We supply vacuum gripping parts to builders of packaging and handling machines, and have them made under contract. Their pick-and-place robots lift cartons, sheet metal, glass and plastic panels from above. We need a small flat round suction cup that screws onto the robot's existing vacuum stem.

Stacks vary in height and panels lie slightly askew, so the cup must give a little. Sheet metal may carry a film of oil. Machines run indoors, all day. The part that touches the work wears. An operator must be able to renew it at the robot, by hand and without glue, and should not have to throw away what is still good. Some cups sit so close together that a spanner cannot get round them, yet they still have to be tightened. This is a mid-priced product, and the wearing part must be cheap to replace.

| Need | Target or limit |
|---|---|
| Yearly volume | 20,000 |
| Nominal sealing circle | 25 mm |
| Vacuum | -0.6 bar |
| Holding force, smooth dry face | 23 N |
| Payload | 1.2 kg, safety factor at least 1.5 |
| Handling | 2 m/s² upward, or 1 m/s² level with friction 0.5 |
| Height error taken up | at least 2 mm |
| Tilt of the work | at least 3° |
| Push available from the robot | 20 N |
| Clear patch on the work | 32 mm across |
| Air space under the cup | at most 1.0 cm³ |
| Overall height | at most 28 mm |
| Mass | at most 10 g |
| Renewal by hand | push of at most 45 N |
| Robot's stem | male G1/8 to ISO 228-1, 7.5 mm of thread, 4 mm air bore |
| Seal, supplied with the stem | flat ring, bears from 10.5 to 13.5 mm diameter |
| Tightening torque | up to 5 N m |

---

**What 1.2 kg asks of a 25 mm circle**

Lifting at 2 m/s² takes 1.2 × (9.81 + 2) = 14.2 N. A level move at 1 m/s² with friction 0.5 takes 1.2 × 9.81 + 1.2 × 1 / 0.5, again 14.2 N. With the factor of 1.5 the cup must hold 21.3 N, so the 23 N target governs.

At -0.6 bar a full 25 mm circle gives 0.06 × π/4 × 25² = 29.5 N. The 23 N corresponds to a circle of 22 mm. The lip can therefore lose some area as the load draws it inward, but not much. That makes the skirt's stiffness near the lip the main question.

**Two pieces, because only one wears**

Rubber bonded to a metal insert would seal well, but each worn lip would scrap a good thread. A rubber cup clamped by a hollow screw can be renewed, but it needs a third piece and a tool. I choose a metal connector that stays on the robot and a rubber cup that snaps onto it.

A plain spigot would not hold the cup. A 6.2 mm bore on a 7 mm neck is stretched 13%. With a shear modulus of about 1 MPa it presses with roughly 0.13 × 2 × (1 - 6.2²/16.4²) = 0.22 MPa. Over the 3.1 mm of straight bore that is 15 N, or 7.5 N of dry friction, against a 23 N load. So the stretch makes the seal and a barb carries the lift.

The barb is 8.6 mm across with a square back. Its 22.5° taper leads into a bore mouth rounded at 1.2 mm, so the barb spreads the bore and does not roll the hub inward. The bore is 4.3 mm long on a 4.2 mm neck. That 0.1 mm of squeeze is small enough for the barb to clear the step as the hub meets the shoulder. The barb's edge is rounded at 0.2 mm so that it does not cut the rubber.

A barb of 8.8 mm with a 25° taper would grip harder, but hard rubber at the tightest sizes would then take up to 47 N to push on, over the 45 N limit. At 8.6 mm that bore is stretched by 2.55 mm and not 2.75 mm, which brings the push to 47 × 2.55 / 2.75 = 44 N. With a wet friction of 0.3, the gentler taper takes off another 8%, which leaves about 40 N. The price is 12% of the square back's face, and about as much of the grip.

**A skirt that yields but keeps its circle**

The top of the skirt is a cone of about 45°, swelled by 0.3 mm over the sealing band, and the underside rises at about 29°, so the rubber thins steadily from the root to a rounded lip 0.5 mm thick. A thin skirt of even thickness would follow the work more easily, but the load would draw it inward sooner.

The underside ends in a smooth band at 8°, from 23 to 25 mm across. About 2.3 mm of rubber stands over the band's inner edge and 1.2 mm over its outer edge. This full ring resists being pulled in.

Without the swell, rubber that comes out at 50 Shore A would release at about 22.7 N, short of the target. Rubber of 55 Shore A is about 21% stiffer and holds 1.2 N more. The swell adds 7% to the skirt's section, so I count on 1.2 × 7 / 21 = 0.4 N from it.

A tilt of 3° across 25 mm is a height difference of 1.3 mm, which is within the stroke but uses up about half of it.

**Keeping the vacuum spread out when the cup is down**

If the underside were plain, it could land on the work and seal round the central recess, which is about 9.7 mm across at its mouth. The vacuum would then hold only 0.06 × π/4 × 9.7² = 4.4 N. Six pads, 0.3 mm high, land first and end the stroke. The gaps between them feed six channels, 0.2 mm deep, that run out to a 21.5 mm circle. Beyond that the rubber is smooth, so the sealing band is not cut.

The pads stand 2.3 mm above the lip as moulded. I expect the stretch on the spigot to add 0.2 mm, for a stroke of 2.5 mm. The spigot's end is 4.5 mm above the free lip, so it stays 2 mm off the work.

**A port face that sets the hexagon**

The stem's ring needs a flat face out to 13.5 mm. A 13 mm hexagon is too small for that. A 14 mm hexagon leaves a face from 10.2 to 13.7 mm and 2.1 mm of metal outside the thread at the flats.

The port has 8 mm of full thread for the stem's 7.5 mm. The tap's lead takes the threaded depth to 9.4 mm, and the 8.8 mm drill goes 11 mm deep plus a 2.6 mm point. A 14 mm long hexagon keeps that point just above the shoulder. At 12 mm the drill point would reach into the neck and leave only about 0.5 mm of metal at its root.

**Tightening from below**

Where a spanner cannot reach, a 4 mm hexagon key goes up through the cup. The air passage is itself the socket: 4.05 mm across flats, with a 4.1 mm round bore through it, so it is no narrower than the stem's bore. It is open at both ends and does not collect chips.

The neck then carries the torque. Across the socket's corners (4.68 mm) the wall is 1.16 mm, and 5 N m gives 5000 × 3.5 / 189 = 93 MPa of shear. Aluminium 6061-T6 yields in shear at about 160 MPa. A neck of moulded glass-filled nylon would not stand this. Brass would, but the connector's 1.7 cm³ would weigh over 14 g and break the mass limit alone.

**Making 20,000 of each**

The connector is turned from drawn hexagon bar, so the spanner flats come with the stock. A die casting would still need its thread, port face and spigot machined, and pores could leak. The first chucking makes the port face and thread together, which keeps the face square to the thread. The second makes the spigot and shoulder. The socket is then broached from a 4.9 mm countersink, and tumbling takes off the burrs.

The cup is nitrile rubber of 55 Shore A, chosen for the oily sheet. It is pressed and cured between a cavity and a core insert. The recess below the bore is wider than the bore and has 1° of draft, so the core draws downward without an undercut. The mould parts at the outer rim of the lip, which keeps flash off the sealing band.

**Fitting and changing**

There are no bought parts, cables or hoses in the cup; the sealing ring comes with the stem. Wet the barb, push the cup on by its thick centre until it snaps, then screw the connector onto the stem. To renew the cup, pull the old one off and push the new one on. The connector stays on the robot.

**Check against the brief**

- Sealing circle: met, 25 mm.
- Holding force of 23 N at -0.6 bar: to be tested. I estimate release at about 24.2 N, and about 23.1 N if the rubber comes out at 50 Shore A. The softer case has almost nothing to spare; if it falls short, the hardness must be held closer to 55 Shore A.
- Payload: to be tested with the holding force. At 23 N the factor is 23 / 14.2 = 1.6. In a level move it stays above 1.5 only with friction of at least 0.34, so oily sheet needs its own test and perhaps slower moves.
- Height error: to be tested. The pads allow 2.3 mm as moulded.
- Tilt: to be tested; designed for 4°. Tilt and height error draw on the same stroke, so the cup cannot take up the full 2 mm and 3° at once. That would need 3.3 mm of stroke; whether they occur together is a question for the buyer.
- Robot's push: to be tested. Vacuum alone does not complete the stroke. I estimate 8 to 14 N of push, and up to 19.4 N on very grippy faces. This counts the swell in full: it makes the ring over the sealing band 14% thicker, and 17 N would do without it.
- Clear patch: to be tested; the lip should spread to about 28.3 mm, against 32 mm.
- Air space: met, between 0.8 and 0.9 cm³ against 1.0 cm³.
- Height: met, 25.2 mm against 28 mm.
- Mass: met, about 7.5 g against 10 g.
- Renewal by hand: to be tested. I estimate 25 N with a wetted barb, and up to 40 N with hard rubber at the tightest sizes. The oiled barb should grip with about 40 N. Soft rubber at the loosest sizes may drop the grip to about 30 N, still above the lip's release.
- Running all day: not shown. Cups must be cycled to find how long the lip lasts and the stretched bore keeps its grip.
- Stem, ring and air bore: met, with 8 mm of thread for 7.5 mm, a face from 10.2 to 13.7 mm for the ring's 10.5 to 13.5 mm, and a 4.1 mm bore for 4 mm.
- Tightening torque: not fully shown. Twist alone gives 93 MPa in the neck at 5 N m, with the key pushed right in. How hard the key's corners spread the 1.16 mm wall must be worked out before release; if too hard, the neck must be thicker.
- Volume: both processes suit 20,000 a year.
- Cost: not costed. The cup needs a quote first, as it must be cheap to replace.

The trade-off I accept is speed. At 5 m/s² upward, one cup keeps the 1.5 factor only up to 23 / (1.5 × 14.8) = 1.0 kg, so faster machines need more cups.

design.py (build123d, millimetres) builds the pieces and their assembly, and ends with product, the parts list, where each made piece names the folder of its shop programs. Its other words: bodies: what moves as one, the first standing still; joins: how the copies of a body hold; joints: a tree, each at 0 in the pose drawn; holds_by: the pair that keeps a setting, or hand, or load; order: each copy with the way it comes from, and how far; show: about six seconds of the product at work; stands: false if it is held, hung or bolted down; mounted: what a wall, door or bench holds; flexes: a piece that bends as the hinge; part_of: the larger machine; carries: the load of its use; yearly: how many are made in a year; spec: the ratings, loads, sizes and flows of such a product; turn: leaves its place by turning; tools: tool points with their payload; tolerances: datums, sizes and fits that matter, by piece.

FILE: design.py
"""Flat round suction cup, 25 mm, nitrile rubber, with a G1/8 female connector."""

from math import cos, radians, sin, tan

from build123d import *


# Ratings and main sizes
HEIGHT = 25.2  # port face to free lip; 22.7 with the pads on the work
SEAL_D = 25
STROKE = 2.5
TILT = 4  # degrees that the lip follows a slanted workpiece
PASSAGE_D = 4.1
VACUUM_BAR = -0.6
SUCTION_N = 23
PAYLOAD_KG = 1.2  # half of that; a factor of 1.5 is left in a lift at 3 m/s2 or a level move at 1.5, faster ones take more cups

# Connector, from drawn hexagon bar; its origin is the middle of the shoulder
HEX_AF = 14  # for a 14 mm spanner, ISO 691
HEX_LENGTH = 14
CORNER_D = 15.6  # the corners are skimmed to narrow lands
FACE_D = 13.7  # port face and shoulder
HEX_CHAMFER_ANGLE = 30
HEX_CHAMFER = (CORNER_D - FACE_D) / 2 * tan(radians(HEX_CHAMFER_ANGLE))

# Port: G1/8 female, ISO 228-1; the holder's ring seals on the port face
THREAD_D = 9.728
THREAD_PITCH = 25.4 / 28
THREAD_LENGTH = 8  # full thread
TAP_LEAD = 1.5  # pitches that the bottoming tap's chamfer leaves incomplete
TAPPED_DEPTH = round(THREAD_LENGTH + TAP_LEAD * THREAD_PITCH, 1)
COUNTERSINK_D = 10.2
TAP_DRILL_D = 8.8
TAP_DRILL_DEPTH = 11  # three pitches past the full thread
DRILL_POINT = 118

# Barbed spigot: the shoulder presses the cup on the work, the back of the barb lifts it
SPIGOT_LENGTH = 6.7  # its end stays 2 mm clear of the work at full stroke
NECK_D = 7  # bears 5 N m from a key pushed right in
NECK_LENGTH = 4.2
NECK_ROOT_R = 0.4
BARB_D = 8.6  # holds the cup with about 53 N dry and 40 N oiled
BARB_LAND = 0.5
BARB_ANGLE = 22.5  # lead-in: wetted, the cup snaps on under a thumb with about 25 N
BARB_EDGE_R = 0.2  # no sharp edge against the rubber
BARB_TIP_R = 0.4
BARB_TIP_D = BARB_D - 2 * (SPIGOT_LENGTH - NECK_LENGTH - BARB_LAND) * tan(radians(BARB_ANGLE))
SOCKET_AF = 4.05  # the whole passage is the socket for a 4 mm hexagon key, ISO 2936
SOCKET_TOP = HEX_LENGTH - TAP_DRILL_DEPTH  # open at both ends, so it keeps no chips
SOCKET_MOUTH_D = 4.9  # countersink that starts broach and key

# Suction cup; its origin is the middle of the lip plane. It is drawn as moulded, with its bore reaching into the
# spigot; the swell of about 0.5 mm that the spigot gives the hub's diameter is left out
CUP_HEIGHT = HEIGHT - HEX_LENGTH
HUB_D = 16.4
HUB_FOOT_D = 16.5  # half a degree of draft
CROWN_ANGLE = 20  # the hub's top falls away from under the hexagon
CROWN_R = 0.4
SKIRT_ANGLE = 45
SKIRT_ROOT_R = 2
LIP_D = 26.5  # it spreads to about 28.3 at full stroke
LIP_R = 0.25
RIM_TOP = (LIP_D / 2 - LIP_R + LIP_R * sin(radians(SKIRT_ANGLE)), LIP_R + LIP_R * cos(radians(SKIRT_ANGLE)))
SKIRT_HEIGHT = RIM_TOP[1] + (RIM_TOP[0] - HUB_FOOT_D / 2) * tan(radians(SKIRT_ANGLE))
HUB_FOOT_Z = SKIRT_HEIGHT + SKIRT_ROOT_R * tan(radians(90 - SKIRT_ANGLE) / 2)  # the rubber flexes below this
BORE_D = 6.2  # stretched 10 to 16% by the neck, which makes the seal
BORE_LENGTH = NECK_LENGTH + 0.1  # barely squeezed, so the barb clears the step as the shoulder seats
BORE_MOUTH_R = 1.2  # the barb's tip spreads the bore and does not roll the hub inward
RECESS_D = BARB_D + 0.4
RECESS_DRAFT = 1
RECESS_R = 0.3
ROOF_D = 14  # flat middle of the underside
ROOF_Z = 2.6  # the hollow holds a little over 0.8 cm3
BAND_D = 23  # smooth sealing band, out to SEAL_D; the full ring of rubber over it keeps the lip from being drawn in
BAND_ANGLE = 8
BAND_R = 1
BAND_Z = (SEAL_D - BAND_D) / 2 * tan(radians(BAND_ANGLE))
SWELL = 0.3  # extra rubber on top of the skirt, over the band's inner edge; soft rubber needs it to hold 23 N

# Friction structure: raised pads end the stroke; channels between them lead the vacuum out to the sealing band
PAD_COUNT = 6
PAD_ARC = 48
PAD_Z = STROKE - 0.2  # the stretch on the spigot lifts the pads and lowers the lip by the rest
PAD_INNER_D, PAD_OUTER_D = 10.4, 13.2
PAD_FLANK = 0.2
CHANNEL_END_D = 21.5  # it spreads to about 23 on the work; the skirt is smooth outside it
CHANNEL_ARC = 6
CHANNEL_DEPTH = 0.2


def make_connector():
    """Hexagon with the threaded port above and the barbed spigot below."""
    drill_cone = TAP_DRILL_D / 2 / tan(radians(DRILL_POINT / 2))
    spigot_end = Plane((0, 0, -SPIGOT_LENGTH), x_dir=(1, 0, 0), z_dir=(0, 0, -1))
    root, edge, tip = (NECK_D / 2, 0), (BARB_D / 2, -NECK_LENGTH), (BARB_TIP_D / 2, -SPIGOT_LENGTH)
    with BuildPart() as connector:
        # Hexagon, with skimmed corners and a chamfer at each end
        with BuildSketch():
            RegularPolygon(HEX_AF / 2, 6, major_radius=False)
        extrude(amount=HEX_LENGTH)
        with BuildSketch(Plane.XZ):
            Polygon((0, 0), (FACE_D / 2, 0), (CORNER_D / 2, HEX_CHAMFER), (CORNER_D / 2, HEX_LENGTH - HEX_CHAMFER),
                    (FACE_D / 2, HEX_LENGTH), (0, HEX_LENGTH), align=None)
        revolve(axis=Axis.Z, mode=Mode.INTERSECT)

        # Neck and barb
        with BuildSketch(Plane.XZ) as spigot:
            Polygon((0, -SPIGOT_LENGTH), tip, (BARB_D / 2, -NECK_LENGTH - BARB_LAND), edge, (NECK_D / 2, -NECK_LENGTH),
                    root, (BARB_D / 2, 0), (0, HEX_LENGTH / 2), align=None)
            for corner, radius in ((root, NECK_ROOT_R), (edge, BARB_EDGE_R), (tip, BARB_TIP_R)):
                fillet(spigot.vertices().sort_by_distance(corner)[0], radius)
        revolve(axis=Axis.Z)

        # Countersunk port, and the tapping hole with its drill cone
        with Locations((0, 0, HEX_LENGTH)):
            CounterSinkHole(THREAD_D / 2, COUNTERSINK_D / 2, TAPPED_DEPTH, counter_sink_angle=90)
            Hole(TAP_DRILL_D / 2, TAP_DRILL_DEPTH)
        with Locations((0, 0, HEX_LENGTH - TAP_DRILL_DEPTH)):
            Cone(0, TAP_DRILL_D / 2, drill_cone, align=(Align.CENTER, Align.CENTER, Align.MAX), mode=Mode.SUBTRACT)

        # Air passage, broached through as the key socket
        with Locations(spigot_end):
            CounterSinkHole(PASSAGE_D / 2, SOCKET_MOUTH_D / 2, counter_sink_angle=90)
        with BuildSketch(spigot_end):
            RegularPolygon(SOCKET_AF / 2, 6, major_radius=False)
        extrude(amount=-SPIGOT_LENGTH - SOCKET_TOP, mode=Mode.SUBTRACT)
    return connector.part


def make_suction_cup():
    """Rubber hub and conical skirt, with a stepped bore for the barb and friction pads underneath."""
    step_z = CUP_HEIGHT - BORE_LENGTH
    rim_bottom = (LIP_D / 2 - LIP_R, 0)
    swell = (BAND_D / 2, RIM_TOP[1] + (RIM_TOP[0] - BAND_D / 2) * tan(radians(SKIRT_ANGLE)) + SWELL)
    root = (HUB_FOOT_D / 2, SKIRT_HEIGHT)
    crown = (HUB_D / 2, CUP_HEIGHT - (HUB_D - FACE_D) / 2 * tan(radians(CROWN_ANGLE)))
    mouth = (BORE_D / 2, CUP_HEIGHT)
    step = (RECESS_D / 2, step_z)
    recess = (RECESS_D / 2 + (step_z - ROOF_Z) * tan(radians(RECESS_DRAFT)), ROOF_Z)
    band = (BAND_D / 2, BAND_Z)
    slope = (ROOF_Z - BAND_Z) / ((BAND_D - ROOF_D) / 2)  # of the skirt's underside
    channel_z = BAND_Z + slope * (BAND_D - CHANNEL_END_D) / 2
    with BuildPart() as cup:
        # Half section: the skirt thins from its root to a rounded lip, flat underneath from the sealing circle outward
        with BuildSketch(Plane.XZ) as section:
            with BuildLine():
                Polyline(RIM_TOP, swell, root, crown, (FACE_D / 2, CUP_HEIGHT), mouth, (BORE_D / 2, step_z), step, recess,
                         (ROOF_D / 2, ROOF_Z), band, (SEAL_D / 2, 0), rim_bottom)
                ThreePointArc(rim_bottom, (LIP_D / 2, LIP_R), RIM_TOP)
            make_face()
            for corner, radius in ((root, SKIRT_ROOT_R), (crown, CROWN_R), (mouth, BORE_MOUTH_R), (step, RECESS_R),
                                   (recess, RECESS_R), (band, BAND_R)):
                fillet(section.vertices().sort_by_distance(corner)[0], radius)
        revolve(axis=Axis.Z)

        # Friction pads with sloping flanks
        with BuildSketch(Plane.XZ):
            Polygon((PAD_INNER_D / 2, PAD_Z), (PAD_OUTER_D / 2, PAD_Z), (PAD_OUTER_D / 2 + PAD_FLANK, ROOF_Z),
                    (PAD_INNER_D / 2 - PAD_FLANK, ROOF_Z), align=None)
        pad = revolve(axis=Axis.Z, revolution_arc=PAD_ARC, mode=Mode.PRIVATE)
        with PolarLocations(0, PAD_COUNT, start_angle=-PAD_ARC / 2):
            add(pad)

        # A channel from each gap between the pads out to the sealing band
        with BuildSketch(Plane.XZ):
            Polygon((ROOF_D / 2, ROOF_Z), (ROOF_D / 2, 0), (CHANNEL_END_D / 2, 0), (CHANNEL_END_D / 2, channel_z + CHANNEL_DEPTH),
                    (ROOF_D / 2 + CHANNEL_DEPTH / slope, ROOF_Z), align=None)
        channel = revolve(axis=Axis.Z, revolution_arc=CHANNEL_ARC, mode=Mode.PRIVATE)
        with PolarLocations(0, PAD_COUNT, start_angle=180 / PAD_COUNT - CHANNEL_ARC / 2):
            add(channel, mode=Mode.SUBTRACT)
    return cup.part


if __name__ == "__main__":
    assembly = Compound(children=[
        Location((0, 0, CUP_HEIGHT)) * make_connector(),  # Connector-1
        Location((0, 0, 0)) * make_suction_cup(),  # Suction cup-1
    ])

product = {
    "name": "Flat round suction cup 25 mm, G1/8 female",
    "yearly": 20000,
    "part_of": "vacuum gripper of a pick-and-place robot",
    "stands": False,
    "mounted": ["Connector-1"],  # screwed onto the gripper's G1/8 stem, which carries it and feeds the vacuum
    "pieces": {
        "Connector": {"folder": "connector", "material": "aluminium 6061-T6", "finish": "aluminium",
                      # 8 mm of full thread; the tap's lead below it is listed with it
                      "threads": [{"male": False, "d": THREAD_D, "pitch": THREAD_PITCH,
                                   "from": [0, 0, HEX_LENGTH], "to": [0, 0, HEX_LENGTH - TAPPED_DEPTH]}]},
        "Suction cup": {"folder": "suction_cup", "material": "rubber NBR", "finish": "#6e727b rubber"},  # 55 Shore A
    },
    "bodies": {"connector": ["Connector-1"], "lip": ["Suction cup-1"]},
    "joins": [["Suction cup-1", "Connector-1", "snap"]],
    "joints": [{"name": "stroke", "type": "turn-slide", "on": "connector", "moves": "lip", "flexes": "Suction cup-1",
                "at": [0, 0, HUB_FOOT_Z], "axis": [0, 0, 1], "about": [0, 1, 0],
                "range": {"slide": [0, STROKE], "turn": [-TILT, TILT]}, "holds_by": "load"}],
    "order": [{"put": ["Connector-1"]}, {"put": ["Suction cup-1"], "from": [0, 0, -1], "travel": CUP_HEIGHT}],  # stretched over the wet barb
    "tools": [{"on": "Suction cup-1", "at": [0, 0, 0], "payload_kg": PAYLOAD_KG}],
    "carries": [{"on": ["Suction cup-1"], "newtons": SUCTION_N}],
    "show": [
        {"move": {"stroke.slide": STROKE / 2, "stroke.turn": TILT}, "seconds": 0.8},  # the lip meets a slanted workpiece
        {"move": {"stroke.slide": STROKE, "stroke.turn": 0}, "seconds": 0.7},  # pressed down, vacuum on: the pads land on the work
        {"move": {"stroke.slide": STROKE}, "seconds": 0.8},  # held
        {"move": {"stroke.slide": 0}, "seconds": 0.7},  # vented: the skirt springs back
        {"move": {"stroke.slide": STROKE / 2, "stroke.turn": -TILT}, "seconds": 0.8},  # the next one slants the other way
        {"move": {"stroke.slide": STROKE, "stroke.turn": 0}, "seconds": 0.7},
        {"move": {"stroke.slide": STROKE}, "seconds": 0.8},
        {"move": {"stroke.slide": 0}, "seconds": 0.7},
    ],
    "spec": {
        "size": [LIP_D, LIP_D, HEIGHT],
        "grams": 7.5,
        "mates": [["Connector-1", "G1/8"]],
        "loads": [{"on": "Suction cup-1", "newtons": SUCTION_N, "way": [0, 0, -1]}],
        # Air is drawn from under the skirt and out of the port; the workpiece closes the lip
        "flows": [{"of": "air", "bar": VACUUM_BAR, "in": [0, 0, STROKE / 2], "out": [0, 0, HEIGHT - 1], "bore": PASSAGE_D}],
    },
    "tolerances": {
        "Connector": {"general": "ISO 2768-mK",
                      "datums": [[(BARB_D + FACE_D) / 4, 0, 0], [NECK_D / 2, 0, -NECK_LENGTH / 2]],
                      "features": [{"at": [(COUNTERSINK_D + FACE_D) / 4, 0, HEX_LENGTH], "place": 0.1, "ra": 1.6},  # sealing face
                                   {"at": [NECK_D / 2, 0, -NECK_LENGTH / 2], "size": "js11", "ra": 1.6},  # sealing diameter
                                   {"at": [BARB_D / 2, 0, -NECK_LENGTH - (BARB_EDGE_R + BARB_LAND) / 2], "size": "js11"},
                                   {"at": [(NECK_D + BARB_D) / 4, 0, -NECK_LENGTH], "place": 0.05}]},  # back of the barb
        "Suction cup": {"general": "ISO 3302-1 M3",
                        "datums": [[(BARB_D + FACE_D) / 4, 0, CUP_HEIGHT], [BORE_D / 2, 0, CUP_HEIGHT - BORE_LENGTH / 2]],
                        "features": [{"at": [BORE_D / 2, 0, CUP_HEIGHT - BORE_LENGTH / 2], "size": [-0.1, 0.1]},  # sealing bore
                                     {"at": [(BORE_D + RECESS_D) / 4, 0, CUP_HEIGHT - BORE_LENGTH], "place": 0.1}]},  # step for the barb
    },
}
